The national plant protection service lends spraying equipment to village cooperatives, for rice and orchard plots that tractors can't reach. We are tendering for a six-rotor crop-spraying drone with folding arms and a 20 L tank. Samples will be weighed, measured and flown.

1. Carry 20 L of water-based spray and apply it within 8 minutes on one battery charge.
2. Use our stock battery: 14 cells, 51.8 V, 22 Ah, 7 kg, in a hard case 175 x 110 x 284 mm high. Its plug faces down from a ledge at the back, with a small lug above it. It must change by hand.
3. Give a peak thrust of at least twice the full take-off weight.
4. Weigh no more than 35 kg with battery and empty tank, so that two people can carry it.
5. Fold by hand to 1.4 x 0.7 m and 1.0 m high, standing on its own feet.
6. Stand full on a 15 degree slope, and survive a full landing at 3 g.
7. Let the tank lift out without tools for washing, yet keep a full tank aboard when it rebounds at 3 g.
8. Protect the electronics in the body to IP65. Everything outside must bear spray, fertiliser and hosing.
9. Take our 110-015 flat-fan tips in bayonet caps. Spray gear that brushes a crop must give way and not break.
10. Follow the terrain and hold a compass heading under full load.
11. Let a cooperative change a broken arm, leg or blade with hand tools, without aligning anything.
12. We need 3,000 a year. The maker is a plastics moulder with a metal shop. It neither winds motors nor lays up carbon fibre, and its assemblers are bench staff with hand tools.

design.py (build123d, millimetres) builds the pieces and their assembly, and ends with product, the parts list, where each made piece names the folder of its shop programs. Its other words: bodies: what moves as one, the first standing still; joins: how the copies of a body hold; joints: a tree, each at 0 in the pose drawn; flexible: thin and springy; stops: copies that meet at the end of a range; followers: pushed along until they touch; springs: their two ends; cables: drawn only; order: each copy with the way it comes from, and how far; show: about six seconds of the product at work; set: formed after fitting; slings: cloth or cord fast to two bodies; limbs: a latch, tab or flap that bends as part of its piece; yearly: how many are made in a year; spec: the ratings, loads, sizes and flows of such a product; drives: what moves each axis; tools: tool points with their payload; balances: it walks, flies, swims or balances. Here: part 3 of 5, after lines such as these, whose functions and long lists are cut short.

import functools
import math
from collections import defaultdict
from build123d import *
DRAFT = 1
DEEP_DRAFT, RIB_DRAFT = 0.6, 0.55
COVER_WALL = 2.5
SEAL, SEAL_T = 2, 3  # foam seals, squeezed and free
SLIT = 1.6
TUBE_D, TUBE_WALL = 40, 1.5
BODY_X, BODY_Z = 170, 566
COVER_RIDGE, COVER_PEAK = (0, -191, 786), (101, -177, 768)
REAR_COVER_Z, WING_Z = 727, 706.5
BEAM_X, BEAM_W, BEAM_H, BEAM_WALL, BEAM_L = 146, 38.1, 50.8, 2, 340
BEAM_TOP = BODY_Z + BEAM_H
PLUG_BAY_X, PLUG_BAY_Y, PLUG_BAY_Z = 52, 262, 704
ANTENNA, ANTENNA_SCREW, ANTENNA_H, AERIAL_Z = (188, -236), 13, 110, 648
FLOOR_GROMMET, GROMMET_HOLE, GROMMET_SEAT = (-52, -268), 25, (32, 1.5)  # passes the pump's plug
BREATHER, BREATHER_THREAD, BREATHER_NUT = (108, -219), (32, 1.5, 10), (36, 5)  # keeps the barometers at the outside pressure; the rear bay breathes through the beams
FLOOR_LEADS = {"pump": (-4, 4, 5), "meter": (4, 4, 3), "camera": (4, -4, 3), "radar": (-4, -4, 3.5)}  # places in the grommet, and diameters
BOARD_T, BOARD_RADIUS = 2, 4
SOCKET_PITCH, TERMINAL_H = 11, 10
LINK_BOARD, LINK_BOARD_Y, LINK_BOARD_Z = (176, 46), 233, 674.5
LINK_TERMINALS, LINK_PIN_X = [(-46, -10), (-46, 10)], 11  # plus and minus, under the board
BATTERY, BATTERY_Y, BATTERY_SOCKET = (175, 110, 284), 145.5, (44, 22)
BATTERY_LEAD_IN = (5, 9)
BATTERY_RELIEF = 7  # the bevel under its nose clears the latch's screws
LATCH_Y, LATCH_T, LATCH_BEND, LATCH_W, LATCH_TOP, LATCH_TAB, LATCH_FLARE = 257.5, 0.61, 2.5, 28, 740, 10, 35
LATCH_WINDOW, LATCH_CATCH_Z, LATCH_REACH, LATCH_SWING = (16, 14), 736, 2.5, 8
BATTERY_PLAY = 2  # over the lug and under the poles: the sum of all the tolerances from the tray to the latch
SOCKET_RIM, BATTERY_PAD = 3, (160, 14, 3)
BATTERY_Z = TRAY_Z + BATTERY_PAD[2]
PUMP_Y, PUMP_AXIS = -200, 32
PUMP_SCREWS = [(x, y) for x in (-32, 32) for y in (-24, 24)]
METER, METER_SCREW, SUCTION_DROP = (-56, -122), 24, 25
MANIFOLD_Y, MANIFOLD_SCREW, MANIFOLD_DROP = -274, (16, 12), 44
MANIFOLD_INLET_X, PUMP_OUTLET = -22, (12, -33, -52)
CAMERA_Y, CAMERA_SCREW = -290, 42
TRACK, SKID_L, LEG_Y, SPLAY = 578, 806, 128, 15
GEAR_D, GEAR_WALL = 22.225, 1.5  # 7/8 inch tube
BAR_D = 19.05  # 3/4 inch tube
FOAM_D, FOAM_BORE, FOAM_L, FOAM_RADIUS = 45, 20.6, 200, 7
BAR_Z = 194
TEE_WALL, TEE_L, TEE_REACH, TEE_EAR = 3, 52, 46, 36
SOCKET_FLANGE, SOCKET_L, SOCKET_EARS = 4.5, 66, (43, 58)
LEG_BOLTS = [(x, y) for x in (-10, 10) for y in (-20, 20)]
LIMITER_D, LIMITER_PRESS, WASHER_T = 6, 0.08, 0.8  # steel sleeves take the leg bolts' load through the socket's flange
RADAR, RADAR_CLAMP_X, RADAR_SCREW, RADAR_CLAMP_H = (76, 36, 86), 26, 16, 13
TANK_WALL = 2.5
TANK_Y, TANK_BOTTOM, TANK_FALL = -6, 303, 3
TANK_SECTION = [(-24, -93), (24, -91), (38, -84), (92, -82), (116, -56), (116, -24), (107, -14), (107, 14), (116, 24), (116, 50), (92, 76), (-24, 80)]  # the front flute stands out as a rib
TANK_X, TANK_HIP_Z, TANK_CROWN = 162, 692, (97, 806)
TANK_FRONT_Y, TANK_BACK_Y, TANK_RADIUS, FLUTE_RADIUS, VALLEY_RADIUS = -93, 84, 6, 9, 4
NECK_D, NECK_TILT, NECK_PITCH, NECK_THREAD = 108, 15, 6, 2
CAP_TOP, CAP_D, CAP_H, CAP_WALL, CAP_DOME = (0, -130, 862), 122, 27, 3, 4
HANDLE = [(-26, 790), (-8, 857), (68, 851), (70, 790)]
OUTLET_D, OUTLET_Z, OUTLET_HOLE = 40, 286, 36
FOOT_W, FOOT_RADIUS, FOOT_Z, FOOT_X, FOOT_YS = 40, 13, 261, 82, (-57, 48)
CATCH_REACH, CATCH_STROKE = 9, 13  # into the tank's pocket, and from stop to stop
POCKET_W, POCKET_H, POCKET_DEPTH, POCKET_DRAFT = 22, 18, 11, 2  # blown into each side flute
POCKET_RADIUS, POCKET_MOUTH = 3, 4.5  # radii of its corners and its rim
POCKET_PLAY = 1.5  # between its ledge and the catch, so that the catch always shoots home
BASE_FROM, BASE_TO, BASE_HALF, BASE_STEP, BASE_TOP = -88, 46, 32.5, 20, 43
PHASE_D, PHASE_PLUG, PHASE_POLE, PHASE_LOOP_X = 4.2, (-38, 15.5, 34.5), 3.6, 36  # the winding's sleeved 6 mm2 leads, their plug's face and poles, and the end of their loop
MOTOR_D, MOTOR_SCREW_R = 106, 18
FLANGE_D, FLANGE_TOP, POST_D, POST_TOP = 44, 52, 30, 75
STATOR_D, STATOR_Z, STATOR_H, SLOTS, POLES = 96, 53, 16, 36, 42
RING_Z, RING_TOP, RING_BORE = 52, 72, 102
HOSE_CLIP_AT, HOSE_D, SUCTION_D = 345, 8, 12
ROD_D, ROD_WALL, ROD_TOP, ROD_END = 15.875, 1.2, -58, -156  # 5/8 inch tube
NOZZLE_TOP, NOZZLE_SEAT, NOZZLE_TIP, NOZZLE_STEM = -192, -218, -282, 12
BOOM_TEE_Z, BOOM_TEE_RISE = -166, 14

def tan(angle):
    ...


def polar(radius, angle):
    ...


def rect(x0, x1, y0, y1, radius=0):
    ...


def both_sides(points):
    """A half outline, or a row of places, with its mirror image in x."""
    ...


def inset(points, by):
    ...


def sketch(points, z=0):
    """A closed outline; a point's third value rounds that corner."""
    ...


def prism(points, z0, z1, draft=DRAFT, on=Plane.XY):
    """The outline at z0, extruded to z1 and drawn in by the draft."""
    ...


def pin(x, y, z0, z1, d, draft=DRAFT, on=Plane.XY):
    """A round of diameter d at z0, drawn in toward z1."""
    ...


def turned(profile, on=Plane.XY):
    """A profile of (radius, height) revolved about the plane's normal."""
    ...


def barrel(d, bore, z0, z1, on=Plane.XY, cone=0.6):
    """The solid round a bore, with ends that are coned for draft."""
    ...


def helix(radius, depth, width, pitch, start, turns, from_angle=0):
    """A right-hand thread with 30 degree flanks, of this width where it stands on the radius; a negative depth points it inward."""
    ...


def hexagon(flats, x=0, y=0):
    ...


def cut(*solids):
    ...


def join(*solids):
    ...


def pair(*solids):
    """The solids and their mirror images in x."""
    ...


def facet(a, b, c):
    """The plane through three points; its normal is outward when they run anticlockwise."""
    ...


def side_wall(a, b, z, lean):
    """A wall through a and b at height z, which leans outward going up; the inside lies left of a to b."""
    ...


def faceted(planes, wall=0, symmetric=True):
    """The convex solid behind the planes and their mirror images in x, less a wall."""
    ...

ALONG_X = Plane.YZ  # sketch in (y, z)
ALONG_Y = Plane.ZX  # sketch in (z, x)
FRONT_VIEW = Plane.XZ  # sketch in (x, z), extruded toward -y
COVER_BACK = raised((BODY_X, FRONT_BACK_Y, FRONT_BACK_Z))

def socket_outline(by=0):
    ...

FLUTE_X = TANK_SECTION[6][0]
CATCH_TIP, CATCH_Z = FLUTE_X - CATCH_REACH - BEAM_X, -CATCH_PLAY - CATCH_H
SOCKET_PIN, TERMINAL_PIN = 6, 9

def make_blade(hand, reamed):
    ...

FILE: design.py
def make_ccw_blade(reamed=True):
    return make_blade(1, reamed)


def make_cw_blade(reamed=True):
    return make_blade(-1, reamed)


# ---------------------------------------------------------------- landing gear

SKID_Z = FOAM_D / 2
LEG_TOP_X = TRACK / 2 - (BODY_Z - SKID_Z) * tan(SPLAY)
LEG_SPAN = (BODY_Z - SKID_Z) / math.cos(math.radians(SPLAY))  # from the beam's underside to the skid's axis
TEE_SHOULDER = 13
LEG_FROM, LEG_TO = 32, LEG_SPAN - TEE_SHOULDER
BAR_X = TRACK / 2 - (BAR_Z - SKID_Z) * tan(SPLAY)
BAR_HALF = BAR_X - 15
LEG_SCREW_AT = 40
SKID_SCREW = 16
GEAR_BORE, SKID_BORE = GEAR_D + 0.05, GEAR_D + 0.25
FLANGE_FACE = Plane(Plane.XY.rotated((0, -SPLAY, 0)).location * Pos(BEAM_X - LEG_TOP_X, 0))
SOCKET_EAR_X = 19
SOCKET_SECTION = [(-18.3, SOCKET_FLANGE + 0.2), (-19, 2.1), (-19, -2), (19, -2), (19, SOCKET_FLANGE + 0.2)]  # of the flange, with a flat for the gate


def gear_tube(d, z0, z1):
    with BuildSketch(Plane.XY.offset(z0)) as section:
        Circle(d / 2)
        Circle(d / 2 - GEAR_WALL, mode=Mode.SUBTRACT)
    extrude(section.sketch, amount=z1 - z0)


def make_leg():
    """z runs down the leg from the beam, x points outboard."""
    with BuildPart() as leg:
        gear_tube(GEAR_D, LEG_FROM, LEG_TO)
        cut(pin(0, LEG_SCREW_AT, 0, -GEAR_D, 2.3, 0, ALONG_X))
    return leg.part


def make_crossbar():
    with BuildPart() as bar:
        gear_tube(BAR_D, -BAR_HALF, BAR_HALF)
    return bar.part


SKID_SCREWS = (SKID_SCREW - LEG_Y, SKID_SCREW + LEG_Y)


def make_skid():
    with BuildPart() as skid:
        gear_tube(GEAR_D, -SKID_L / 2, SKID_L / 2)
        cut(*(pin(0, z, 0, GEAR_D, 2.3, 0, ALONG_X) for z in SKID_SCREWS))
    return skid.part


def make_foot_sleeve():
    with BuildPart() as sleeve:
        with BuildSketch():
            Circle(FOAM_D / 2)
            Circle(FOAM_BORE / 2, mode=Mode.SUBTRACT)
        extrude(amount=FOAM_L)
        fillet(sleeve.edges().filter_by(GeomType.CIRCLE).group_by(SortBy.RADIUS)[-1], FOAM_RADIUS)
    return sleeve.part


def socket_bore(reach=0):
    r = GEAR_BORE / 2
    return turned([(0, LEG_FROM), (r, LEG_FROM), (r, SOCKET_L - 0.6), (r + 0.6, SOCKET_L), (r + 0.6, SOCKET_L + 1 + reach), (0, SOCKET_L + 1 + reach)])


def socket_relief():
    return pin(0, 0, LEG_FROM, -12, GEAR_D - 2.4, -DRAFT)


def socket_slit(reach=0):
    return prism(rect(0, 30 + reach, -SLIT / 2, SLIT / 2), SOCKET_EARS[0] - 10, SOCKET_L + 1, 0)


def socket_locator():
    return pin(0, LEG_SCREW_AT, -GEAR_D / 2 + 1, -80, 3.2, 0, ALONG_X)


def above_flange():
    return prism(rect(-200, 200, -200, 200), 0, -100, 0, FLANGE_FACE)


def make_leg_socket(drilled=True):
    """In the leg's frame: the flange lies across it at the splay."""
    flange = Plane(FLANGE_FACE.origin, FLANGE_FACE.x_dir, FLANGE_FACE.y_dir * -1)
    web = [(10, 2), (20, 2), (SOCKET_EAR_X + 4, LEG_FROM), (10, LEG_FROM)]
    with BuildPart() as socket:
        add(barrel(GEAR_D + 7.4, GEAR_BORE, -8, SOCKET_L))
        for way in (1, -1):
            join(prism(SOCKET_SECTION, 0, way * 27, DEEP_DRAFT, flange), prism(web, 0, way * 1.5, DRAFT, FRONT_VIEW))
            add(prism(rect(10, SOCKET_EAR_X + 6, SOCKET_EARS[0] - 7, SOCKET_L - 2, 2), 0, way * 4.8, DRAFT, FRONT_VIEW))
            add(prism(rect(-1.6, 1.6, 0, 40), 0, way * 27, DEEP_DRAFT, FRONT_VIEW) & prism([(-26, 0), (26, 0), (13, 30), (-13, 30)], -2, 2, 0, ALONG_X))  # gusset
            cut(*(pin(SOCKET_EAR_X, z, 0, way * 8, 4.5, -DRAFT, FRONT_VIEW) for z in SOCKET_EARS))
        cut(above_flange(), socket_bore(), socket_relief(), socket_slit(), socket_locator())
        if drilled:
            cut(*(pin(x, y, -1, SOCKET_FLANGE + 0.1, LIMITER_D, 0, FLANGE_FACE) for x, y in LEG_BOLTS))
    return socket.part


TEE_EAR_H, TEE_BOSS_H = 7, 9.5


def tee_ear(x, y, way, on=Plane.XY):
    return pin(x, y, 0, TEE_EAR_H if way > 0 else -TEE_BOSS_H, 8.4, DRAFT, on)


def skid_tee_bores(reach=0):
    return [pin(0, 0, -TEE_L / 2 - reach, TEE_L / 2 + reach, SKID_BORE, 0, ALONG_X), pin(0, 0, TEE_SHOULDER, TEE_REACH + reach, GEAR_BORE, 0, ALONG_Y), pin(0, 0, TEE_SHOULDER, 0, GEAR_D - 2.4, DRAFT, ALONG_Y),
            prism(rect(-24, 24, TEE_EAR - 12, TEE_REACH + reach), -SLIT / 2, SLIT / 2, 0)]


TEE_SCREW_X = GEAR_D / 2 + TEE_WALL + 2.6


def make_skid_tee():
    """x lies along the skid, y up the leg."""
    with BuildPart() as tee:
        join(barrel(GEAR_D + 2 * TEE_WALL, SKID_BORE, -TEE_L / 2, TEE_L / 2, ALONG_X), barrel(GEAR_D + 2 * TEE_WALL - 0.2, GEAR_BORE, 0, TEE_REACH, ALONG_Y))
        join(*pair(tee_ear(TEE_SCREW_X, TEE_EAR, 1), tee_ear(TEE_SCREW_X, TEE_EAR, -1)))
        cut(*skid_tee_bores())
        cut(*pair(pin(TEE_SCREW_X, TEE_EAR, 0, 16, 3.8, -DEEP_DRAFT), pin(TEE_SCREW_X, TEE_EAR, 0, -16, 2.7, -DEEP_DRAFT), pin(TEE_SCREW_X, TEE_EAR, TEE_EAR_H, 16, 7.2, -DRAFT)), pin(SKID_SCREW, 0, 5, 20, 3.2, -DRAFT))
    return tee.part


CROSS_GAP = 0.4
CROSS_LEG = Plane((0, 0, 0), x_dir=(0, 0, 1), z_dir=(*polar(1, 90 + SPLAY), 0))
CROSS_SCREWS = [(-30, BAR_D / 2 + 5.2), (-30, -BAR_D / 2 - 5.2), polar(GEAR_D / 2 + 5.2, SPLAY)]


def cross_tee_bores():
    return [pin(0, 0, -TEE_L / 2 - 4, TEE_L / 2 + 4, GEAR_D, 0, CROSS_LEG), pin(0, 0, -TEE_REACH, 0, BAR_D, 0, ALONG_X)]


def make_cross_tee(way, hole):
    """One half, on the side of z that way names; x points outboard along the crossbar, y up."""
    with BuildPart() as half:
        join(barrel(GEAR_D + 2 * TEE_WALL, GEAR_D, -TEE_L / 2 - 4, TEE_L / 2 + 4, CROSS_LEG), barrel(BAR_D + 2 * TEE_WALL, BAR_D, -TEE_REACH, 0, ALONG_X, 0.08))
        join(*(tee_ear(x, y, way) for x, y in CROSS_SCREWS))
        cut(prism(rect(-60, 60, -60, 60), way * CROSS_GAP, -way * 30, 0), *cross_tee_bores(), *(pin(x, y, 0, way * 16, hole, -DEEP_DRAFT) for x, y in CROSS_SCREWS))
        if way > 0:
            cut(*(pin(x, y, TEE_EAR_H, 16, 7.2, -DRAFT) for x, y in CROSS_SCREWS))
    return half.part


def make_cross_tee_cap():
    return make_cross_tee(1, 3.8)


def make_cross_tee_base():
    return make_cross_tee(-1, 2.7)


def make_radar_clamp():
    """Half a clamp for the crossbar, which lies along y."""
    with BuildPart() as clamp:
        add(prism(rect(-RADAR_SCREW - 5, RADAR_SCREW + 5, -4.6, 4.6, 4), CROSS_GAP, RADAR_CLAMP_H))
        cut(pin(0, 0, -10, 10, BAR_D, 0, ALONG_Y), *pair(pin(RADAR_SCREW, 0, 0, RADAR_CLAMP_H, 4.5, -DEEP_DRAFT), prism(rect(7.6, 11.8, -2.2, 2.2), RADAR_CLAMP_H, 9, 2)))
    return clamp.part


# ---------------------------------------------------------------- tank

NECK = Plane(CAP_TOP, (1, 0, 0), (0, *polar(1, 90 + NECK_TILT)))
CAP_SEAL_T, CAP_SEAL_BORE, VENT_HOLE = 2, 96, 10
NECK_L, NECK_TAPER, NECK_HOLE = 80, 0.1, CAP_SEAL_BORE  # the hole leaves a lip for the seal
NECK_THREAD_Z, NECK_TURNS, NECK_RIDGE, NECK_PLAY = -24, 2, 3.1, 0.6
OUTLET_PITCH, OUTLET_THREAD_Z, OUTLET_THREAD, OUTLET_RIDGE = 4, 2.5, 1.6, 2.3
NECK_TOP = -CAP_WALL - 0.8 * CAP_SEAL_T

TANK_FLANK = facet((TANK_X, 0, TANK_HIP_Z), (TANK_X, 50, TANK_HIP_Z), (TANK_CROWN[0], 0, TANK_CROWN[1]))
TANK_SOLE = facet((0, 0, TANK_BOTTOM), (0, 50, TANK_BOTTOM), (100, 0, TANK_BOTTOM + 100 * tan(TANK_FALL)))
TANK_PANEL, PANEL_DEPTH, PANEL_SLOPE = [(-50, 8), (150, 26), (150, 190), (40, 190), (-122, 108)], 13, 52  # along y, and up the flank


def tank_crown(wall):
    """The wide part, which rests on the beams and leans over the front cover."""
    over = (COVER_PEAK[1] - COVER_BACK[1]) / (COVER_PEAK[2] - COVER_BACK[2])
    cover_y = lambda z: COVER_BACK[1] + 4 + over * (z - COVER_BACK[2])
    seat = BEAM_TOP - (BEAM_X - BEAM_W / 2) * tan(DRAFT)
    side = [(TANK_BACK_Y, seat), (TANK_BACK_Y, 803), (-30, 817), (cover_y(808), 808), (TANK_FRONT_Y, COVER_BACK[2] + (TANK_FRONT_Y - cover_y(COVER_BACK[2])) / over), (TANK_FRONT_Y, seat)]
    brow = side_wall((0, -190), (COVER_PEAK[0], -171), 790, -4)
    rear_bevel = side_wall((TANK_X, TANK_BACK_Y - 18), (TANK_X - 16, TANK_BACK_Y), 0, 0)
    with BuildPart() as crown:
        join(*pair(prism(inset(side, wall), 0, 200, DRAFT, ALONG_X)))
        add(faceted([TANK_FLANK, brow, rear_bevel, side_wall((TANK_X, 0), (TANK_X, 1), 0, 0)], wall), mode=Mode.INTERSECT)
        panel = Plane(TANK_FLANK.origin, (0, 1, 0), TANK_FLANK.z_dir)
        cut(*pair(prism(inset(TANK_PANEL, -4 * tan(PANEL_SLOPE) - wall * math.hypot(1, tan(PANEL_SLOPE))), 4, -PANEL_DEPTH - wall, PANEL_SLOPE, panel)))
        fillet([e for e in crown.edges() if abs(e.center().X) > 1 and crease(crown.part, e) > 0], TANK_RADIUS - wall)
    return crown.part


def crease(solid, edge):
    """The angle between the faces at an edge: positive at a ridge, negative in a valley."""
    a, b = [f.normal_at(edge @ 0.5) for f in solid.faces() if any(edge.is_same(e) for e in f.edges())]
    angle = a.get_angle(b)
    return -angle if angle > 0.1 and solid.is_inside(edge @ 0.5 + (a - b).normalized() * 0.2) else angle


def tank_handle(wall):
    with BuildLine(mode=Mode.PRIVATE) as arch:
        FilletPolyline(*((0, y, z) for y, z in HANDLE), radius=14)
    path = arch.wire()
    section = inset(both_sides([(0, -10.5), (12, -9, 7.5), (12, 9, 7.5), (0, 10.5)]), wall)
    return Solid.sweep(Face(Plane(path @ 0, (1, 0, 0), path % 0).location * sketch(section)), path)


def tank_pocket(wall):
    """A catch stands in it, over its lower ledge."""
    ledge = BODY_Z + CATCH_Z - POCKET_PLAY
    outline = rect(-POCKET_W / 2, POCKET_W / 2, ledge, ledge + POCKET_H, POCKET_RADIUS)
    pocket = prism(inset(outline, -wall), FLUTE_X - POCKET_DEPTH - wall, FLUTE_X + POCKET_RADIUS, -POCKET_DRAFT, ALONG_X)
    return pocket.fillet(POCKET_DEPTH - CATCH_REACH + wall, pocket.faces().sort_by(Axis.X)[0].edges())


@functools.cache
def tank_body(wall=0):
    section = [(x, y, FLUTE_RADIUS if x > 0 else 0) for x, y in TANK_SECTION]
    r, top = NECK_D / 2 - wall, NECK_TOP - wall
    neck = [(0, top), (0, top - NECK_L), (r + NECK_L * tan(NECK_TAPER), top - NECK_L), (r, top, 0.7 * wall)]
    with BuildPart() as tank:
        add(prism(inset(section, wall), FOOT_Z, BEAM_TOP + 20, 0))
        split(bisect_by=TANK_SOLE.offset(-wall), keep=Keep.BOTTOM)
        fillet([e for e in tank.edges() if e.bounding_box().max.Z < TANK_BOTTOM + 20 and e.center().X > 1], TANK_RADIUS - wall)
        join(tank_crown(wall), tank_handle(wall))
        join(turned(neck, Plane(CAP_TOP, NECK.y_dir, NECK.z_dir)), pin(0, 0, OUTLET_Z + wall, TANK_BOTTOM + 10, OUTLET_D - 2 * wall, 0, Plane((0, TANK_Y, 0), (0, 1, 0), (0, 0, 1))))
        split(bisect_by=Plane.YZ)
        fillet([e for e in tank.edges() if e.center().X > 1 and crease(tank.part, e) < -PANEL_SLOPE - 3], VALLEY_RADIUS + wall)
        cut(tank_pocket(wall))
        fillet([e for e in tank.edges(Select.LAST) if e.length < 2 * POCKET_W and crease(tank.part, e) > 45], POCKET_MOUTH - wall)
        mirror(about=Plane.YZ)
    return tank.part


def neck_threads():
    halves = [180 * k for k in range(2 * NECK_TURNS)]
    return [*(NECK.location * helix(NECK_D / 2, NECK_THREAD, NECK_RIDGE, NECK_PITCH, NECK_THREAD_Z, 0.45, a + 99) for a in halves),
            *(Pos(0, TANK_Y, OUTLET_Z) * helix(OUTLET_D / 2, OUTLET_THREAD, OUTLET_RIDGE, OUTLET_PITCH, OUTLET_THREAD_Z, 0.45, a + 99) for a in halves)]


def make_tank():
    with BuildPart() as tank:
        join(tank_body(), *neck_threads())
        cut(tank_body(TANK_WALL), pin(0, 0, NECK_TOP + 1, NECK_TOP - 10, NECK_HOLE, 0, NECK), pin(0, TANK_Y, OUTLET_Z - 1, TANK_BOTTOM + 10, OUTLET_HOLE, 0))
    return tank.part


FOOT_TOP = TANK_BOTTOM + FOOT_X * tan(TANK_FALL) - FOOT_Z


def make_tank_foot():
    with BuildPart() as foot:
        plan = rect(-FOOT_W / 2, FOOT_W / 2, -FOOT_W / 2, FOOT_W / 2, FOOT_RADIUS)
        add(prism(plan, FOOT_TOP + 3, 0))
        cut(prism(inset(plan, 3), FOOT_TOP + 3, 3), prism(rect(-30, 30, -30, 30), 0, 10, 0, Plane.XY.offset(FOOT_TOP).rotated((0, -TANK_FALL, 0))))
    return foot.part


CAP_BORE, CAP_RELIEF = NECK_D + 2 * NECK_PLAY, (-CAP_WALL - CAP_SEAL_T - 6, -CAP_WALL - CAP_SEAL_T)
CAP_GROOVE = NECK_RIDGE + 2 * 0.25  # at the bore; the neck's ridge bears on its lower flank
CAP_ROOT = CAP_BORE + 2 * NECK_THREAD
CAP_SEAL_D = CAP_BORE + 0.5
CAP_THREAD_Z = NECK_THREAD_Z + 0.25 + NECK_PLAY * tan(30)


def cap_bore():
    r = CAP_BORE / 2
    return turned([(0, -CAP_H), (r + 1, -CAP_H), (r, 1 - CAP_H), (r, -CAP_WALL), (r - 9, -CAP_WALL), (15, CAP_DOME - CAP_WALL), (0, CAP_DOME - CAP_WALL)])


def make_filler_cap(threaded=True):
    r = CAP_ROOT / 2 + 2.6
    with BuildPart() as cap:
        add(turned([(0, -CAP_H), (r + 0.3, -CAP_H), (r - 0.2, -2.6), (r - 4, 0, 4), (r - 13, 0), (15, CAP_DOME), (0, CAP_DOME)]))
        with PolarLocations(0, 10):
            add((pin(0, 0, -CAP_H, -7, CAP_D) - pin(0, 0, -CAP_H, -7, CAP_ROOT + 2, 0)) & prism(rect(0, CAP_D, -11, 11), -CAP_H, -7))  # grips
        with PolarLocations(0, 6):
            add(prism(rect(20, 34, -1, 1), 0.5, CAP_DOME, 3))  # ribs round the vent
        cut(cap_bore(), pin(0, 0, CAP_DOME - CAP_WALL, CAP_DOME, VENT_HOLE, 0))
        if threaded:  # thread and relief are turned after moulding
            cut(pin(0, 0, *CAP_RELIEF, CAP_ROOT + 0.2, 0))
            for k in range(-1, NECK_TURNS + 1):
                cut(helix(CAP_BORE / 2, NECK_THREAD, CAP_GROOVE, NECK_PITCH, CAP_THREAD_Z + NECK_PITCH * k, 1))
    return cap.part


def make_cap_seal():
    with BuildPart() as seal:
        with BuildSketch():
            Circle(CAP_SEAL_D / 2)
            Circle(CAP_SEAL_BORE / 2, mode=Mode.SUBTRACT)
        extrude(amount=CAP_SEAL_T)
    return seal.part


STRAP_T, STRAP_W, STRAP_HINGE_W, STRAP_RING_Z, STRAP_REACH = 2, 10, 22, -CAP_H - 4, CAP_D / 2 + 12
STRAP_LOOP = [(-10, CAP_DOME), (-22, CAP_DOME, 12), (-44, CAP_DOME + 2, 30), (-STRAP_REACH, -2, 12), (-STRAP_REACH, STRAP_RING_Z + STRAP_T, 8), (-NECK_D / 2 - 1, STRAP_RING_Z + STRAP_T)]


def make_cap_strap():
    top, end = CAP_DOME, -NECK_D / 2 - 1
    outer = [(end, STRAP_RING_Z), (-STRAP_REACH - STRAP_T, STRAP_RING_Z, 10), (-STRAP_REACH - STRAP_T, -0.4, 14), (-44, top + 2 + STRAP_T, 32), (-22, top + STRAP_T, 10), (-10, top + STRAP_T)]
    with BuildPart() as strap:
        add(prism([*STRAP_LOOP, *outer], -STRAP_HINGE_W / 2, STRAP_HINGE_W / 2, 0, ALONG_X))
        add(prism(both_sides([(STRAP_HINGE_W / 2, -STRAP_REACH - 5), (STRAP_HINGE_W / 2, end), (STRAP_W / 2, -40), (STRAP_W / 2, 0)]), STRAP_RING_Z, 2 * top + 10, 0), mode=Mode.INTERSECT)
        join(pin(0, 0, top, top + STRAP_T, 26, 0), pin(0, 0, STRAP_RING_Z, STRAP_RING_Z + STRAP_T, NECK_D + 10, 0))
        cut(pin(0, 0, top, top + STRAP_T, VENT_HOLE + 0.2, 0), pin(0, 0, STRAP_RING_Z, STRAP_RING_Z + STRAP_T, NECK_D + 1.4, 0))
    return strap.part


# ---------------------------------------------------------------- bought parts

HEADS = {"ISO4762": {3: (5.5, 3, 2.5), 4: (7, 4, 3), 5: (8.5, 5, 4), 6: (10, 6, 5)}, "ISO7380": {3: (5.7, 1.65, 2), 4: (7.6, 2.2, 2.5), 5: (9.5, 2.75, 3), 6: (10.5, 3.3, 4)},
         "TAPPING": {2.9: (5.5, 2.4, 0), 3.5: (6.6, 2.9, 0), 4.2: (8, 3.5, 0)}}  # head diameter, head height, key
NUTS = {3: (5.5, 2.4, 4), 4: (7, 3.2, 5), 5: (8, 4.7, 6.2), 6: (10, 5.2, 7)}  # ISO 10511: across flats, hexagon's height, height


def make_screw(standard):
    kind, size = standard.split()
    d, length = map(float, size.lstrip("M").split("x"))
    head, high, key = HEADS[kind][d]
    crown = {"ISO4762": [(head / 2, 0.9 * high), (0.45 * head, high)], "ISO7380": [(head / 2, 0.15 * high), (0.42 * head, 0.55 * high), (0.27 * head, high)], "TAPPING": [(head / 2, 0.55 * high), (0.33 * head, high)]}[kind]
    point = (0.1 * d, 0.8 * d) if kind == "TAPPING" else (0.4 * d, 0.1 * d)
    with BuildPart() as screw:
        add(turned([(0, -length), (point[0], -length), (d / 2, point[1] - length), (d / 2, 0), (head / 2, 0), *crown, (0, high)]))
        if key:
            cut(prism(hexagon(key), high, 0.4 * high, 0))
        else:
            cut(prism(rect(-0.5 * d, 0.5 * d, -0.35, 0.35), high, 0.4 * high, 0), prism(rect(-0.35, 0.35, -0.5 * d, 0.5 * d), high, 0.4 * high, 0))
    return screw.part


def make_nut(d, locking=True):
    flats, body, high = NUTS[d]
    with BuildPart() as nut:
        add(prism(hexagon(flats), 0, body, 0))
        if locking:
            join(pin(0, 0, body, high, 0.94 * flats, 15))
        cut(pin(0, 0, 0, high, d, 0))
    return nut.part


def make_ring(d, bore, z0, z1):
    with BuildPart() as ring:
        with BuildSketch(Plane.XY.offset(z0)):
            Circle(d / 2)
            Circle(bore / 2, mode=Mode.SUBTRACT)
        extrude(amount=z1 - z0)
    return ring.part


LARGE_WASHERS = {4: (12, 4.3, 1), 6: (18, 6.4, 1.6)}  # ISO 7093: outside, bore, thickness


def make_large_washer(screw):
    d, bore, thick = LARGE_WASHERS[screw]
    return make_ring(d, bore, 0, thick)


def make_disc_spring(d, bore, thick, free):
    """Drawn unloaded, into what it presses; its outer edge stands on z = 0."""
    with BuildPart() as disc:
        with BuildSketch(Plane.XZ):
            Polygon((d / 2, 0), (d / 2, thick), (bore / 2, free), (bore / 2, free - thick), align=None)
        revolve(axis=Axis.Z)
    return disc.part


def make_stator():
    """Laminations on a spoked carrier, which is bonded to the bearing post."""
    r, top = STATOR_D / 2, STATOR_Z + STATOR_H
    with BuildPart() as stator:
        with BuildSketch(Plane.XY.offset(STATOR_Z)):
            Circle(33)
            with PolarLocations(0, SLOTS):
                Polygon((32, -1.3), (r - 2, -1.3), (r - 1.6, -3.2), (r - 0.1, -3.2), (r - 0.1, 3.2), (r - 1.6, 3.2), (r - 2, 1.3), (32, 1.3), align=None)
            with PolarLocations(0, 6):
                Polygon((18, -6), (26, -11), (29, 0), (26, 11), (18, 6), align=None, mode=Mode.SUBTRACT)
        extrude(amount=STATOR_H)
        join(pin(0, 0, FLANGE_TOP, top, POST_D + 5, 0))
        cut(pin(0, 0, FLANGE_TOP, top, POST_D + 0.05, 0))
    return stator.part


def make_winding():
    """The coils, as the rings of their end turns and the slots between."""
    low, high = STATOR_Z, STATOR_Z + STATOR_H
    with BuildPart() as winding:
        join(turned([(33.5, high), (45.5, high), (44, high + 3), (35, high + 3)]), turned([(33.5, low), (45.5, low), (44, low - 3), (35, low - 3)]))
        with PolarLocations(0, SLOTS, 180 / SLOTS):
            add(prism([(34, -1.4), (45, -2.3), (45, 2.3), (34, 1.4)], low, high, 0))
    return winding.part


def make_magnet_ring():
    with BuildPart() as ring:
        add(make_ring(MOTOR_D, RING_BORE, RING_Z, RING_TOP))
        with PolarLocations(0, POLES):
            add(prism(rect(STATOR_D / 2 + 0.5, RING_BORE / 2 + 0.2, -3, 3), STATOR_Z, STATOR_Z + STATOR_H, 0))
    return ring.part


DRIVER_Z = BASE_STEP + 3.5


PHASE_PORT = Plane(PHASE_PLUG, (0, 1, 0), (1, 0, 0))
PHASE_SHELL = [(*polar(3 * PHASE_POLE, 90 + 120 * k), radius) for k, radius in enumerate((PHASE_POLE, PHASE_POLE, 2.4))]  # one corner is sharper, as a key
PHASE_PLUG_L = 14


def make_phase_plug():
    with BuildPart() as plug:
        join(prism(PHASE_SHELL, 0, PHASE_PLUG_L, 0), prism(inset(PHASE_SHELL, 0.88), 0, -6.5, 0))
    return plug.part


def make_speed_controller():
    """Board, transistors, capacitors, and the socket for the motor's leads, which stands clear of the potting."""
    top = DRIVER_Z + 2
    with BuildPart() as board:
        join(prism(rect(-82, 40, -20, 20, 3), DRIVER_Z, top, 0), prism(rect(-52, 6, -28, 28, 2), DRIVER_Z, top, 0))
        join(*(prism(rect(x, x + 10, y - 5, y + 5), top, top + 2.4, 0) for x in (-20, -7) for y in (-18, 0, 18)), prism(rect(14, 24, -5, 5), top, top + 1.4, 0))
        join(*(pin(-71, y, top, top + 28, 15, 0) for y in (-8, 8)))
        join(prism(PHASE_SHELL, 0, -13, 0, PHASE_PORT), prism(rect(-5, 5, top - PHASE_PLUG[2], -4), -8, -13, 0, PHASE_PORT))
        cut(prism(inset(PHASE_SHELL, 0.9), 0, -7, 0, PHASE_PORT))
    return board.part


def make_lamp():
    with BuildPart() as lamp:
        add(turned([(0, BASE_TO - 2), (17.5, BASE_TO - 2), (17.5, 35), (TUBE_D / 2, 35), (TUBE_D / 2, BASE_TO - 0.7), (19.6, BASE_TO + 0.5), (22, BASE_TO + 0.5), (22, 55), (19, 58), (15, 58), (15, 56.5), (8, 59), (0, 59.5)], ALONG_X))
        add(prism(rect(-9, 9, -33, -18, 3), BASE_TO + 1, BASE_TO + 6, 0, ALONG_X))
        cut(prism(rect(-5, 5, -30, -24, 1), BASE_TO, BASE_TO + 7, 0, ALONG_X))
        cut(*(prism(rect(20.5, 23, -2, 2), BASE_TO + 3, 58, 0, ALONG_X).rotate(Axis.X, 36 * k) for k in range(10)))  # flutes in the bezel
    return lamp.part


NOZZLE_CAP_Z, NOZZLE_VALVE_Z = NOZZLE_TIP + 20, NOZZLE_SEAT - 24


def make_nozzle_body():
    """With the anti-drip valve's knob toward +x."""
    with BuildPart() as body:
        add(turned([(4, NOZZLE_TOP + 6), (NOZZLE_STEM / 2, NOZZLE_TOP + 6), (NOZZLE_STEM / 2, NOZZLE_SEAT), (11, NOZZLE_SEAT), (11, NOZZLE_SEAT - 6), (9, NOZZLE_SEAT - 8), (9, NOZZLE_CAP_Z - 10), (2.5, NOZZLE_CAP_Z - 10), (2.5, NOZZLE_TOP - 8), (4, NOZZLE_TOP - 8)]))
        valve = Plane((0, 0, NOZZLE_VALVE_Z), (0, 1, 0), (1, 0, 0))
        add(turned([(0, 5), (9, 5), (13, 11), (15, 11), (15, 24), (9, 26), (7, 30), (0, 30)], valve))
        join(*(prism(rect(14, 17, -1.5, 1.5), 12, 23, 0).rotate(Axis.Z, 60 * k).moved(valve.location) for k in range(6)))
    return body.part


def make_nozzle_cap():
    """The bayonet cap, with its flat-fan tip."""
    with BuildPart() as cap:
        add(turned([(9, NOZZLE_CAP_Z), (14, NOZZLE_CAP_Z), (14, NOZZLE_CAP_Z - 12), (9, NOZZLE_TIP + 3), (5, NOZZLE_TIP), (0.6, NOZZLE_TIP), (2.5, NOZZLE_CAP_Z - 10), (9, NOZZLE_CAP_Z - 10)]))
        join(*(prism(rect(-2, 2, *sorted((s * 12, s * 19)), 1), NOZZLE_CAP_Z - 1, NOZZLE_CAP_Z - 14, 0) for s in (-1, 1)))
    return cap.part


FITTINGS, TUBE_STOP = {HOSE_D: (14, 19), SUCTION_D: (19, 25)}, 7  # push-in ports by their tube: diameter and length; and where the tube ends in them
FITTING_D = FITTINGS[HOSE_D][0]


def push_in_port(on, tube=HOSE_D):
    d, long = FITTINGS[tube]
    join(pin(0, 0, 0, long, d, 0, on))


def push_in_bores(ports, tube=HOSE_D):
    long = FITTINGS[tube][1]
    cut(*(pin(0, 0, start, long, d, 0, on) for start, d in ((0, 0.75 * tube), (TUBE_STOP, tube), (long - 4, tube + 3)) for on in ports))


def make_collet(tube=HOSE_D):
    (d, long), r = FITTINGS[tube], tube / 2
    with BuildPart() as collet:
        add(turned([(r, long - 4), (r + 1.5, long - 4), (r + 1.5, long), (d / 2 + 0.5, long), (d / 2 + 0.5, long + 4), (r, long + 4)]))
    return collet.part


TEE_FACE = ROD_D / 2 + 5
TEE_CENTRE = (0, TEE_FACE + FITTING_D / 2, BOOM_TEE_Z + BOOM_TEE_RISE)
TEE_PORTS = [Plane(TEE_CENTRE, (0, 1, 0), (polar(1, a)[0], 0, polar(1, a)[1])) for a in (90, -12, 192)]


def make_boom_tee():
    with BuildPart() as tee:
        with Locations(TEE_CENTRE):
            Sphere(FITTING_D / 2 + 0.3)
        for port in TEE_PORTS:
            push_in_port(port)
        add(prism(rect(-4.5, 4.5, BOOM_TEE_Z - 4.5, TEE_CENTRE[2], 2), -TEE_FACE, -TEE_FACE - 3, 0, FRONT_VIEW))
        push_in_bores(TEE_PORTS)
        cut(pin(0, BOOM_TEE_Z, -TEE_FACE, -TEE_FACE - 3, 3.2, 0, FRONT_VIEW))
    return tee.part


MANIFOLD_INLET = Plane((MANIFOLD_INLET_X, 0, -MANIFOLD_DROP), z_dir=(0, 0, -1))
MANIFOLD_PORTS = [MANIFOLD_INLET, *(Plane((s * 44, 0, -MANIFOLD_DROP), z_dir=way) for s in (1, -1) for way in ((s, 0, 0), (0, 1, 0)))]


def make_manifold():
    with BuildPart() as manifold:
        join(pin(0, -MANIFOLD_DROP, -46, 46, FITTING_D + 1, 0, ALONG_X), prism(rect(-22, 22, -6, 18, 5), 0, -3, 0), prism(rect(-7, 7, -2, 2), -3, -MANIFOLD_DROP, 0))
        for port in MANIFOLD_PORTS:
            push_in_port(port)
        push_in_bores(MANIFOLD_PORTS)
        cut(pin(0, -MANIFOLD_DROP, -45, 45, 6.4, 0, ALONG_X), *pair(pin(*MANIFOLD_SCREW, 0, -3, 4.5, 0)))
    return manifold.part


PUMP_LINE = Plane((0, 0, -PUMP_AXIS), (1, 0, 0), (0, 1, 0))
PUMP_INLET = Plane((METER[0], -40, -SUCTION_DROP), z_dir=(0, 1, 0))  # an elbow, in line with the flow meter's outlet
PUMP_PORT = Plane(PUMP_OUTLET, z_dir=(0, 0, -1))


def make_pump_body():
    """Hangs from its foot at z = 0; the diaphragm head points to -y."""
    x, y, z = PUMP_INLET.origin
    with BuildPart() as pump:
        join(prism(rect(-38, 38, -31, 31, 6), 0, -3, 0), prism(rect(-14, 14, -28, 28), -3, -12, 0), pin(0, 0, -14, 66, 48, 0, PUMP_LINE), prism(rect(-26, 26, -26, 26, 9), -52, -14, 0, PUMP_LINE))
        join(*(pin(0, 0, y, y + 2, 52, 0, PUMP_LINE) for y in range(34, 64, 6)), pin(y, z, x, -20, 14, 0, ALONG_X), pin(0, 0, 0, -8, 17, 10, PUMP_INLET))
        push_in_port(PUMP_PORT)
        push_in_port(PUMP_INLET, SUCTION_D)
        push_in_bores([PUMP_PORT])
        push_in_bores([PUMP_INLET], SUCTION_D)
        cut(pin(y, z, x, -20, 8, 0, ALONG_X))
        cut(*(pin(x, y, 0, -3, 4.5, 0) for x, y in PUMP_SCREWS), pin(0, 0, -28, 52, 31, 0, PUMP_LINE))
        cut(pin(0, 0, -34, 66, 8.05, 0, PUMP_LINE))
    return pump.part


def make_pump_rotor():
    with BuildPart() as rotor:
        join(pin(0, 0, -33.9, 65, 8, 0, PUMP_LINE), pin(0, 0, 10, 48, 30, 0, PUMP_LINE), pin(2, 0, -24, -14, 22, 0, PUMP_LINE))
    return rotor.part


METER_PORTS = [Plane((0, 0, -SUCTION_DROP - 4), z_dir=(0, 0, -1)), Plane((0, -9, -SUCTION_DROP), z_dir=(0, -1, 0))]  # in, out


def make_flow_meter():
    with BuildPart() as meter:
        join(prism(rect(-30, 30, -9, 9, 5), 0, -3, 0), pin(0, 0, -3, -SUCTION_DROP - 11, 32, 0))
        for port in METER_PORTS:
            push_in_port(port, SUCTION_D)
        push_in_bores(METER_PORTS, SUCTION_D)
        cut(*pair(pin(METER_SCREW, 0, 0, -3, 4.5, 0)), pin(0, 0, -SUCTION_DROP + 7, -SUCTION_DROP - 6, 22, 0))  # the turbine's chamber
    return meter.part


def make_camera():
    """A lens between two lamps, on a foot that reaches back under the frame."""
    face = Plane((0, -50, 3), (1, 0, 0), (0, -1, 0))
    with BuildPart() as camera:
        join(prism(rect(-50, 50, -13, 13, 12), 0, -20, 0, face), prism(rect(-49, 49, -32, 7, 5), 0, -3, 0))
        join(pin(0, 0, 0, 6, 20, 5, face), *pair(pin(34, 0, 0, 4, 22, 5, face)))
        cut(pin(0, 0, 6, 4, 13, 20, face), *pair(pin(34, 0, 4, 1, 17, 30, face), pin(CAMERA_SCREW, 0, 0, -3, 4.5, 0)))
    return camera.part


def make_radar():
    """Origin on its back, level with the crossbar; it looks along z, and y is up."""
    wide, deep, high = RADAR
    with BuildPart() as radar:
        join(prism(rect(-wide / 2, wide / 2, -8, high - 34, 7), 0, deep, 3), prism(rect(-wide / 2 + 2, wide / 2 - 2, -34, -3, 5), 0, deep + 4, 0))
        join(*(pin(x, y, 2, deep - 8, 9, 0) for x, y in both_sides([(wide / 2 - 2, high - 37), (wide / 2 - 1, 4)])))
        join(prism(rect(-wide / 2 + 11, wide / 2 - 11, 1, high - 39, 5), deep, deep + 1.5, 30))  # radome
        join(*pair(*(pin(wide / 2 - 7, y, z, z + 1.2, 4.5, 20) for y, z in ((high - 41, deep), (3, deep), (-9, deep + 4), (-28, deep + 4)))))  # case screws
        join(*pair(pin(20, 9, 36 - high, 28 - high, 7, 0, Plane.XZ)))  # capped sockets on top
        cut(*(pin(x, y, 0, 10, 4, 0) for x in (-RADAR_CLAMP_X, RADAR_CLAMP_X) for y in (-RADAR_SCREW, RADAR_SCREW)))
    return radar.part


def make_antenna():
    with BuildPart() as antenna:
        add(prism(rect(-7, 7, -ANTENNA_SCREW - 5, ANTENNA_SCREW + 5, 5), 0, 1.5, 0))
        add(turned([(0, 1), (6, 1), (5, 34), (9, 40), (9, 44), (9.5, 46), (9.5, ANTENNA_H - 2), (8, ANTENNA_H), (0, ANTENNA_H)]))
        add(prism(rect(-14, 14, -9.7, 9.7, 8), 44, 68, 0))
        cut(*(pin(0, y, 0, 1.5, 3.2, 0) for y in (-ANTENNA_SCREW, ANTENNA_SCREW)))
    return antenna.part


def make_module(length, width, high):
    """A cased avionics module on its adhesive pad, with a row of sockets at each end."""
    with BuildPart() as module:
        Box(width, length, high, align=(Align.CENTER, Align.CENTER, Align.MIN))
        fillet(module.edges().filter_by(Axis.Z), 4)
        chamfer(module.edges().group_by(Axis.Z)[-1], 1)
        cut(*(prism(rect(5 - width / 2, width / 2 - 5, high / 2 - 2.5, high / 2 + 2.5), s * length / 2, s * (length / 2 - 3), 0, FRONT_VIEW) for s in (-1, 1)))
    return module.part


def make_satellite_receiver():
    with BuildPart() as puck:
        add(turned([(0, 0), (30, 0), (30, 9, 3), (20, 15, 20), (0, 16)]))
    return puck.part


XT90 = [(10.5, -5.1), (10.5, 5.1), (-7.4, 5.1), (-10.5, 2), (-10.5, -2), (-7.4, -5.1)]
SOCKET_H, PLUG_H = 17, 10


def make_power_socket():
    with BuildPart() as socket:
        join(prism(XT90, 0, SOCKET_H, 0), *pair(pin(SOCKET_PITCH / 2, 0, 0, -BOARD_T - 1, SOCKET_PIN - 0.2, 0)))
        cut(prism(inset(XT90, 0.9), SOCKET_H, SOCKET_H - 7, 0))
    return socket.part


def make_power_plug():
    with BuildPart() as plug:
        join(prism(XT90, 0, PLUG_H, 0), prism(inset(XT90, 0.88), 0, -6.5, 0))
    return plug.part


def make_terminal():
    with BuildPart() as terminal:
        join(prism(rect(-7, 7, -7, 7, 1), 0, TERMINAL_H, 0), pin(0, 0, 0, -BOARD_T - 0.5, TERMINAL_PIN - 0.2, 0))
        cut(pin(0, 0, TERMINAL_H, 0.5, 6, 0))
    return terminal.part


BATTERY_LIP_Z, SOCKET_ENTRY = PLUG_BAY_Z + 3, 22  # the socket's shell is centred in the battery before the poles touch
SOCKET_TOP, SOCKET_SEAT = (z - LINK_BOARD_Z - BOARD_T for z in (BATTERY_LIP_Z + SOCKET_ENTRY, PLUG_BAY_Z - COVER_WALL - SEAL))
BATTERY_PIN = (8, 16)  # diameter, and depth in the contact


def make_battery_socket():
    with BuildPart() as socket:
        join(prism(socket_outline(), 0, SOCKET_TOP - 3, 0), prism(socket_outline(), SOCKET_TOP - 3, SOCKET_TOP, 30), prism(socket_outline(SOCKET_RIM), SOCKET_SEAT - 2, SOCKET_SEAT, 0))
        cut(*pair(pin(LINK_PIN_X, 0, 0, SOCKET_TOP, BATTERY_PIN[0] + 3, 0)))
    return socket.part


def make_battery_contact():
    with BuildPart() as contact:
        mouth = SOCKET_TOP - 2
        join(pin(0, 0, 0, mouth, BATTERY_PIN[0] + 3, 0), pin(0, 0, 0, -BOARD_T - 1, TERMINAL_PIN - 0.2, 0))
        cut(pin(0, 0, mouth, mouth - BATTERY_PIN[1] - BATTERY_PLAY, BATTERY_PIN[0], 0), pin(0, 0, mouth, mouth - 1.5, BATTERY_PIN[0] + 2, 35))
    return contact.part


def make_battery_pad():
    long, wide, high = BATTERY_PAD
    return prism(rect(-long / 2, long / 2, -wide / 2, wide / 2), 0, high, 0)

def make_battery():
    """Origin under its middle; the plug faces down from a lip at its back."""
    wide, deep, high = BATTERY
    lip, plug_y = BATTERY_LIP_Z - BATTERY_Z, LINK_BOARD_Y - BATTERY_Y
    x, y = (size / 2 + 0.6 for size in BATTERY_SOCKET)
    pocket, tip, catch = lip + SOCKET_ENTRY + BATTERY_PLAY, lip + SOCKET_ENTRY - 2 - BATTERY_PIN[1], LATCH_CATCH_Z - BATTERY_PLAY - BATTERY_Z
    back, lug = plug_y + 20, LATCH_Y + LATCH_T + LATCH_REACH - BATTERY_Y
    with BuildPart() as battery:
        case = rect(-wide / 2, wide / 2, -deep / 2, deep / 2, 8)
        join(prism(case, BATTERY_LEAD_IN[1], high, 0), prism(case, BATTERY_LEAD_IN[1], 0, math.degrees(math.atan2(*BATTERY_LEAD_IN))))
        add(prism(rect(-wide / 2, wide / 2, -deep / 2, deep / 2 + 20, 8), REAR_COVER_Z + 2 - BATTERY_Z, high, 0))
        chamfer(battery.edges().group_by(Axis.Z)[-1], 4)
        add(prism([(deep / 2 - 6, lip), (back - BATTERY_RELIEF, lip), (back, lip + BATTERY_RELIEF), (back, catch), (deep / 2 + 14, high - 10), (deep / 2 - 6, high - 10)], -46, 46, 0, ALONG_X))
        add(prism([(back, catch - 13), (lug, catch - 1), (lug, catch), (back, catch)], 1.5 - LATCH_WINDOW[0] / 2, LATCH_WINDOW[0] / 2 - 1.5, 0, ALONG_X))  # the latch's lug, with its lead-in
        cut(prism(rect(-56, 56, -30, 46, 16), high, high - 26, 0), prism(rect(-x, x, plug_y - y, plug_y + y, 3), lip, pocket, 0))
        join(*pair(pin(LINK_PIN_X, plug_y, pocket, tip + 1.5, BATTERY_PIN[0], 0), pin(LINK_PIN_X, plug_y, tip + 1.5, tip, BATTERY_PIN[0], 35)))  # the two poles
        add(prism(both_sides([(66, high - 8), (66, high), (54, high + 8, 6)]), -20, 4, 0, FRONT_VIEW))  # handle
        cut(prism(rect(30, 56, 51, 66, 2), high, high - 2, 0), pin(70, 56, high - 1.5, high, 15, 0) - pin(70, 56, high - 1.5, high, 11, 0))  # charge display and button
        cut(*pair(prism(rect(-12, 36, high - 42, high - 20, 3), wide / 2, wide / 2 - 3, 0, ALONG_X), *(prism(rect(-38, 38, z, z + 56, 4), wide / 2, wide / 2 - 1.5, 0, ALONG_X) for z in (16, 82, 148))))
    return battery.part


RADAR_LEAD = FLOOR_LEADS["radar"][2]


def make_cable_tie(tube):
    """Drawn shut round a tube on z and the radar's lead, which lies toward +y."""
    with BuildPart() as tie:
        for grown, mode in ((1.2, Mode.ADD), (0, Mode.SUBTRACT)):
            r, small, apart = tube / 2 + grown, RADAR_LEAD / 2 + 0.1 + grown, (tube + RADAR_LEAD) / 2
            x, y = polar(1, math.degrees(math.asin((r - small) / apart)))
            band = prism(both_sides([(r * x, r * y), (small * x, apart + small * y)]), -1.8, 1.8, 0)
            add(band.fuse(pin(0, 0, -1.8, 1.8, 2 * r, 0), pin(0, apart, -1.8, 1.8, 2 * small, 0)), mode=mode)
        add(prism(rect(-tube / 2 - 4.8, -tube / 2 - 0.2, -3.2, 3.2, 1), -3.1, 3.1, 0))
    return tie.part


def make_vent():
    with BuildPart() as vent:
        add(turned([(1, -CAP_WALL - 5), (VENT_HOLE / 2 - 0.5, -CAP_WALL - 5), (VENT_HOLE / 2 + 0.35, -CAP_WALL - 0.1), (VENT_HOLE / 2, -CAP_WALL - 0.1), (VENT_HOLE / 2, STRAP_T + 0.2), (15, STRAP_T + 0.2), (14, STRAP_T + 3), (1, STRAP_T + 4.5)]))
    return vent.part


def make_breather():
    """A membrane under a slotted cap; its head seals on z = 0, and its thread points up."""
    (d, _, long), high = BREATHER_THREAD, 12
    with BuildPart() as breather:
        add(turned([(d / 2 - 3, long), (d / 2, long), (d / 2, 0), (d / 2 + 4, 0), (d / 2 + 4, -high, 2), (0, -high), (0, 2.5 - high), (d / 2 - 3, 2.5 - high)]))
        join(pin(0, 0, -4, -3.5, d - 5, 0))  # the membrane
        cut(*(prism(rect(-d, d, -5, 5), 3 - high, 6 - high, 0).rotate(Axis.Z, a) for a in (0, 60, 120)))
    return breather.part


OUTLET_PORT_Z = -10


def make_outlet_cap():
    """Screws on the tank's outlet; its strainer stands in the tank and its push-in port points to -x."""
    r = OUTLET_D / 2
    with BuildPart() as cap:
        add(turned([(0, -20), (r - 4, -20), (r + 5, -5), (r + 5, 13), (r + 2.3, 13), (r + 2.1, 0), (10, 0), (10, 44), (9, 44), (9, -17), (0, -17)]).rotate(Axis.Z, 90))
        join(pin(0, OUTLET_PORT_Z, -r - 14, -12, 18, 0, ALONG_X), *(helix(r + 2.2, -1.8, 2.5, OUTLET_PITCH, OUTLET_THREAD_Z + OUTLET_PITCH / 2 - 0.6, 0.45, 180 * k + 99) for k in range(3)))
        cut(pin(0, OUTLET_PORT_Z, -r - 14, 0, 9, 0, ALONG_X), pin(0, OUTLET_PORT_Z, -r - 14, -r + 2, SUCTION_D, 0, ALONG_X), *(prism(rect(-12, 12, -2, 2), 4, 40, 0).rotate(Axis.Z, a) for a in (0, 60, 120)))
    return cap.part


# ---------------------------------------------------------------- catalogue parts

BRASS_M = 3  # both threads, major diameter
BRASS_PITCH = 0.5  # thread pitch
BRASS_L = 50  # length of the hexagon, the height that it gives
BRASS_STUD = 6  # stud length
BRASS_AF = 5.5  # width across flats
BRASS_DEPTH = 6  # female thread depth
COVER_POST_L = PLUG_BAY_Z - COVER_WALL - LINK_BOARD_Z - BOARD_T  # the short ones, from the battery board to the cover


def make_brass_standoff(length=BRASS_L):
    up, down = (Align.CENTER, Align.CENTER, Align.MIN), (Align.CENTER, Align.CENTER, Align.MAX)
    with BuildPart() as standoff:
        Cylinder(0.59 * BRASS_AF, length, align=up)
        chamfer(standoff.edges().filter_by(GeomType.CIRCLE), 0.08 * BRASS_AF)  # turned ends, which cut the hexagon's corners
        with BuildSketch():
            RegularPolygon(BRASS_AF / 2, 6, major_radius=False, rotation=30)
        extrude(amount=length, mode=Mode.INTERSECT)
        with Locations((0, 0, length)):
            Cylinder(BRASS_M / 2, BRASS_DEPTH, align=down, mode=Mode.SUBTRACT)  # female thread, at its major diameter
        Cylinder(BRASS_M / 2 - 0.65 * BRASS_PITCH, 1.5 * BRASS_PITCH, align=down)  # undercut
        with Locations((0, 0, -1.5 * BRASS_PITCH)):
            Cylinder(BRASS_M / 2, BRASS_STUD - 1.5 * BRASS_PITCH, align=down)  # stud
        chamfer(standoff.edges().group_by(Axis.Z)[0], 0.6 * BRASS_PITCH)
    return standoff.part


CRIMP_HOLE = 6.4  # hole in the palm
CRIMP_B = 14  # palm width
CRIMP_T = 2.0  # palm thickness
CRIMP_L = 37  # length overall
CRIMP_TUBE = 9.5  # tube diameter
CRIMP_INNER = 7  # tube bore
CRIMP_BARREL = 14  # tube length for the crimp


def make_crimp_lug():
    end = CRIMP_L - CRIMP_B / 2
    with BuildPart() as lug:
        with BuildSketch():
            Circle(CRIMP_B / 2)
            with Locations((CRIMP_B / 4, 0)):
                Rectangle(CRIMP_B / 2 + 0.2, CRIMP_B)
            Circle(CRIMP_HOLE / 2, mode=Mode.SUBTRACT)
        extrude(amount=CRIMP_T)
        with BuildSketch(Plane.YZ.offset(CRIMP_B / 2)):  # the flat palm opens into the tube
            with Locations((0, CRIMP_T / 2)):
                RectangleRounded(CRIMP_B, CRIMP_T, 0.2 * CRIMP_T)
        with BuildSketch(Plane.YZ.offset(end - CRIMP_BARREL)):
            with Locations((0, CRIMP_TUBE / 2)):
                RectangleRounded(CRIMP_TUBE, CRIMP_TUBE, CRIMP_TUBE / 2 - 0.02)  # as good as round
        loft()
        with BuildSketch(Plane.YZ.offset(end - CRIMP_BARREL)):
            with Locations((0, CRIMP_TUBE / 2)):
                Circle(CRIMP_TUBE / 2)
        extrude(amount=CRIMP_BARREL)
        with BuildSketch(Plane.YZ.offset(end)):
            with Locations((0, CRIMP_TUBE / 2)):
                Circle(CRIMP_INNER / 2)
        extrude(amount=-CRIMP_BARREL, mode=Mode.SUBTRACT)
        with Locations((end - CRIMP_BARREL + 1.3, 0, CRIMP_TUBE)):
            Cylinder(0.8, CRIMP_TUBE, mode=Mode.SUBTRACT)  # to see that the wire is home
    return lug.part


FLOOR_HOLE = GROMMET_HOLE  # hole in the panel
FLOOR_T = 1.5  # panel thickness
FLOOR_BORE = 19  # bore, for the cable
FLOOR_OD = 30  # flange diameter
FLOOR_F = 2  # flange thickness, each side
FLOOR_H = 5.5  # height over all
FLOOR_SKIN = 1  # skin that closes the bore, and is pierced for each lead


def make_floor_grommet():
    # It is slit to each piercing to go over the leads, but drawn whole
    with BuildPart() as grommet:
        with Locations((0, 0, FLOOR_F / 2), (0, 0, -FLOOR_T - FLOOR_F / 2)):
            Cylinder(FLOOR_OD / 2, FLOOR_F)
        fillet(grommet.edges(), 0.4 * FLOOR_F)
        with Locations((0, 0, -FLOOR_T / 2)):
            Cylinder(FLOOR_HOLE / 2, FLOOR_T)  # the groove that the panel sits in
        with Locations((0, 0, FLOOR_F - FLOOR_SKIN)):
            Cylinder(FLOOR_BORE / 2, FLOOR_H - FLOOR_SKIN, align=(Align.CENTER, Align.CENTER, Align.MAX), mode=Mode.SUBTRACT)
        rims = grommet.edges().filter_by(GeomType.CIRCLE).filter_by(lambda e: abs(e.radius - FLOOR_BORE / 2) < 0.01).sort_by(Axis.Z)
        fillet(rims[:1], 0.2 * FLOOR_F)
        cut(*(pin(x, y, 0, FLOOR_F, d, 0) for x, y, d in FLOOR_LEADS.values()))
    return grommet.part


SHAFT_CLIP_T = 1  # ring thickness
SHAFT_CLIP_LUG = 3.3  # height of the lugs, across the ring
SHAFT_CLIP_B = 1.8  # ring's width opposite the gap
SHAFT_CLIP_HOLE = 1.7  # plier holes
SHAFT_CLIP_WIDE = 3.4  # width of a lug, along the ring
SHAFT_CLIP_GROOVE = 11.5  # groove diameter
SHAFT_CLIP_GAP = 3.3  # gap between the lugs, fitted


def make_shaft_clip_ring():
    inner = SHAFT_CLIP_GROOVE / 2  # it sits on the groove's floor
    across = SHAFT_CLIP_GAP / 2 + SHAFT_CLIP_WIDE / 2  # from the middle to a plier hole
    with BuildPart() as ring:
        with BuildSketch() as flat:
            with Locations((0, 0.2 * SHAFT_CLIP_B)):
                Circle(inner + 0.8 * SHAFT_CLIP_B)  # off centre: the ring thins towards its lugs
            with Locations((-across, -0.6 * inner), (across, -0.6 * inner)):
                Rectangle(SHAFT_CLIP_WIDE, inner + SHAFT_CLIP_LUG, align=(Align.CENTER, Align.MAX))
            Circle(inner + SHAFT_CLIP_LUG, mode=Mode.INTERSECT)
            Circle(inner, mode=Mode.SUBTRACT)
            Rectangle(SHAFT_CLIP_GAP, inner + 2 * SHAFT_CLIP_LUG, align=(Align.CENTER, Align.MAX), mode=Mode.SUBTRACT)
            fillet(flat.vertices(), 0.15 * SHAFT_CLIP_B)
            down = math.sqrt((inner + SHAFT_CLIP_LUG - SHAFT_CLIP_HOLE) ** 2 - across**2)
            with Locations((-across, -down), (across, -down)):
                Circle(SHAFT_CLIP_HOLE / 2, mode=Mode.SUBTRACT)  # for the pliers
        extrude(amount=SHAFT_CLIP_T)
    return ring.part


PHASE_HOLE = 16  # hole in the panel
PHASE_T = 1.5  # panel thickness
PHASE_BORE = 12  # bore, for the cable
PHASE_OD = 20  # flange diameter
PHASE_F = 2  # flange thickness, each side
PHASE_H = 5.5  # height over all
PHASE_SKIN = 0  # skin that closes the bore at the outer face, 0 if open


def make_phase_grommet():
    with BuildPart() as grommet:
        with Locations((0, 0, PHASE_F / 2), (0, 0, -PHASE_T - PHASE_F / 2)):
            Cylinder(PHASE_OD / 2, PHASE_F)
        fillet(grommet.edges(), 0.4 * PHASE_F)
        with Locations((0, 0, -PHASE_T / 2)):
            Cylinder(PHASE_HOLE / 2, PHASE_T)  # the groove that the panel sits in
        with Locations((0, 0, PHASE_F - PHASE_SKIN)):
            Cylinder(PHASE_BORE / 2, PHASE_H - PHASE_SKIN, align=(Align.CENTER, Align.CENTER, Align.MAX), mode=Mode.SUBTRACT)
        rims = grommet.edges().filter_by(GeomType.CIRCLE).filter_by(lambda e: abs(e.radius - PHASE_BORE / 2) < 0.01).sort_by(Axis.Z)
        fillet(rims[:1] if PHASE_SKIN else rims, 0.2 * PHASE_F)
    return grommet.part


NOZZLE_D = 12  # thread, major diameter
NOZZLE_PITCH = 1  # thread pitch
NOZZLE_AF = 14  # width across flats
NOZZLE_T = 2  # thickness


def make_panel_nut(d, pitch, flats, thick):
    r, c = d / 2, 0.2 * pitch  # thread drawn at its major diameter, with a small lead-in
    rise = 0.052 * flats  # the corners are turned off at 30 degrees on the outer face
    with BuildPart() as nut:
        with BuildSketch(Plane.XZ):
            with BuildLine():
                Polyline((r + c, 0), (0.58 * flats, 0), (0.58 * flats, thick - rise), (0.49 * flats, thick), (r + c, thick), (r, thick - c), (r, c), close=True)
            make_face()
        revolve(axis=Axis.Z)
        with BuildSketch():
            RegularPolygon(flats / 2, 6, major_radius=False)
        extrude(amount=thick, mode=Mode.INTERSECT)
    return nut.part


RIVET_D = 4  # body diameter
RIVET_GRIP = 5.75  # stack that it is drawn set in
RIVET_HEAD = 8.4  # head diameter
RIVET_RIM = 0.59  # thickness of the head's rim, over the sheet
RIVET_CROWN = 1.7  # height of the head over the sheet
RIVET_SINK = 0.0  # depth of the 120 degree countersink, 0 for a dome head
RIVET_BULB = 5.8  # diameter of the set blind end
RIVET_MANDREL = 2.45  # mandrel diameter


def make_rivet_body():
    bore, back = RIVET_MANDREL / 2, -RIVET_GRIP
    with BuildPart() as body:
        with BuildSketch(Plane.XZ):
            with BuildLine():
                Polyline((RIVET_HEAD / 2, RIVET_RIM), (RIVET_HEAD / 2, 0), (RIVET_D / 2, -RIVET_SINK), (RIVET_D / 2, back))
                Spline((RIVET_D / 2, back), (RIVET_BULB / 2, back - 0.4 * RIVET_D), (0.54 * RIVET_D, back - RIVET_D), tangents=((1, 0), (-0.2, -1)))  # swollen by the mandrel
                Polyline((0.54 * RIVET_D, back - RIVET_D), (bore, back - RIVET_D), (bore, RIVET_CROWN))
                ThreePointArc((bore, RIVET_CROWN), (0.32 * RIVET_HEAD, RIVET_RIM + 0.72 * (RIVET_CROWN - RIVET_RIM)), (RIVET_HEAD / 2, RIVET_RIM))
            make_face()
        revolve(axis=Axis.Z)
    return body.part


def make_rivet_mandrel():
    top, tail = 0.3 * RIVET_CROWN, -RIVET_GRIP - RIVET_D
    with BuildPart() as mandrel:
        with Locations((0, 0, (top + tail) / 2)):
            Cylinder(RIVET_MANDREL / 2, top - tail)  # broken off inside the head
        with Locations((0, 0, tail - 0.2 * RIVET_D)):
            Cylinder(0.46 * RIVET_D, 0.4 * RIVET_D)
        fillet(mandrel.edges().group_by(Axis.Z)[0], 0.25 * RIVET_D)
    return mandrel.part


P_CLIP_D = 8  # diameter of the cable or bundle that it holds
P_CLIP_W = 10  # width of the band
P_CLIP_T = 1.2  # thickness of the band
P_CLIP_BEND = 1  # inner radius of the upper leg's bend
P_CLIP_HOLE = 4.4  # screw hole
P_CLIP_HX = 12.0  # from the cable's axis to the screw
P_CLIP_END = 17.0  # from the cable's axis to the legs' end


def make_p_clip_band():
    r, b = P_CLIP_D / 2 + P_CLIP_T / 2, P_CLIP_BEND + P_CLIP_T / 2  # to the middle of the band: the loop, the upper leg's bend
    zl, zu = r + P_CLIP_T / 2, 1.5 * P_CLIP_T + 0.2
    fall = math.asin((zl - zu - b) / (r + b))
    xb = (r + b) * math.cos(fall)
    deg = math.degrees(fall)
    with BuildPart() as band:
        with BuildLine(Plane.XZ) as path:
            Line((P_CLIP_END, P_CLIP_T / 2), (0, P_CLIP_T / 2))
            CenterArc((0, zl), r, -90, -270 - deg)
            CenterArc((xb, zu + b), b, 180 - deg, 90 + deg)
            Line((xb, zu), (P_CLIP_END, zu))
        with BuildSketch(Plane(origin=(P_CLIP_END, 0, P_CLIP_T / 2), x_dir=(0, 1, 0), z_dir=(-1, 0, 0))):
            Rectangle(P_CLIP_W, P_CLIP_T)
        sweep(path=path.line)
        with Locations((P_CLIP_HX, 0)):
            Cylinder(P_CLIP_HOLE / 2, 10, mode=Mode.SUBTRACT)
        fillet(band.edges().filter_by(Axis.Z).group_by(Axis.X)[-1], 0.4 * P_CLIP_W)  # the legs' rounded ends
    return band.part

# ---------------------------------------------------------------- where everything goes, in order

# Screws into metal threads are fitted with medium thread locker; the others have nylon-insert nuts or form their own thread.
UP, DOWN = (0, 0, 1), (0, 0, -1)
FLIP = Rot(180, 0, 0)
places, bodies = defaultdict(list), defaultdict(list, frame=[])
order, joins, joints, stops, limbs, followers, springs, drives, cables = [], [], [], [], [], [], [], [], []
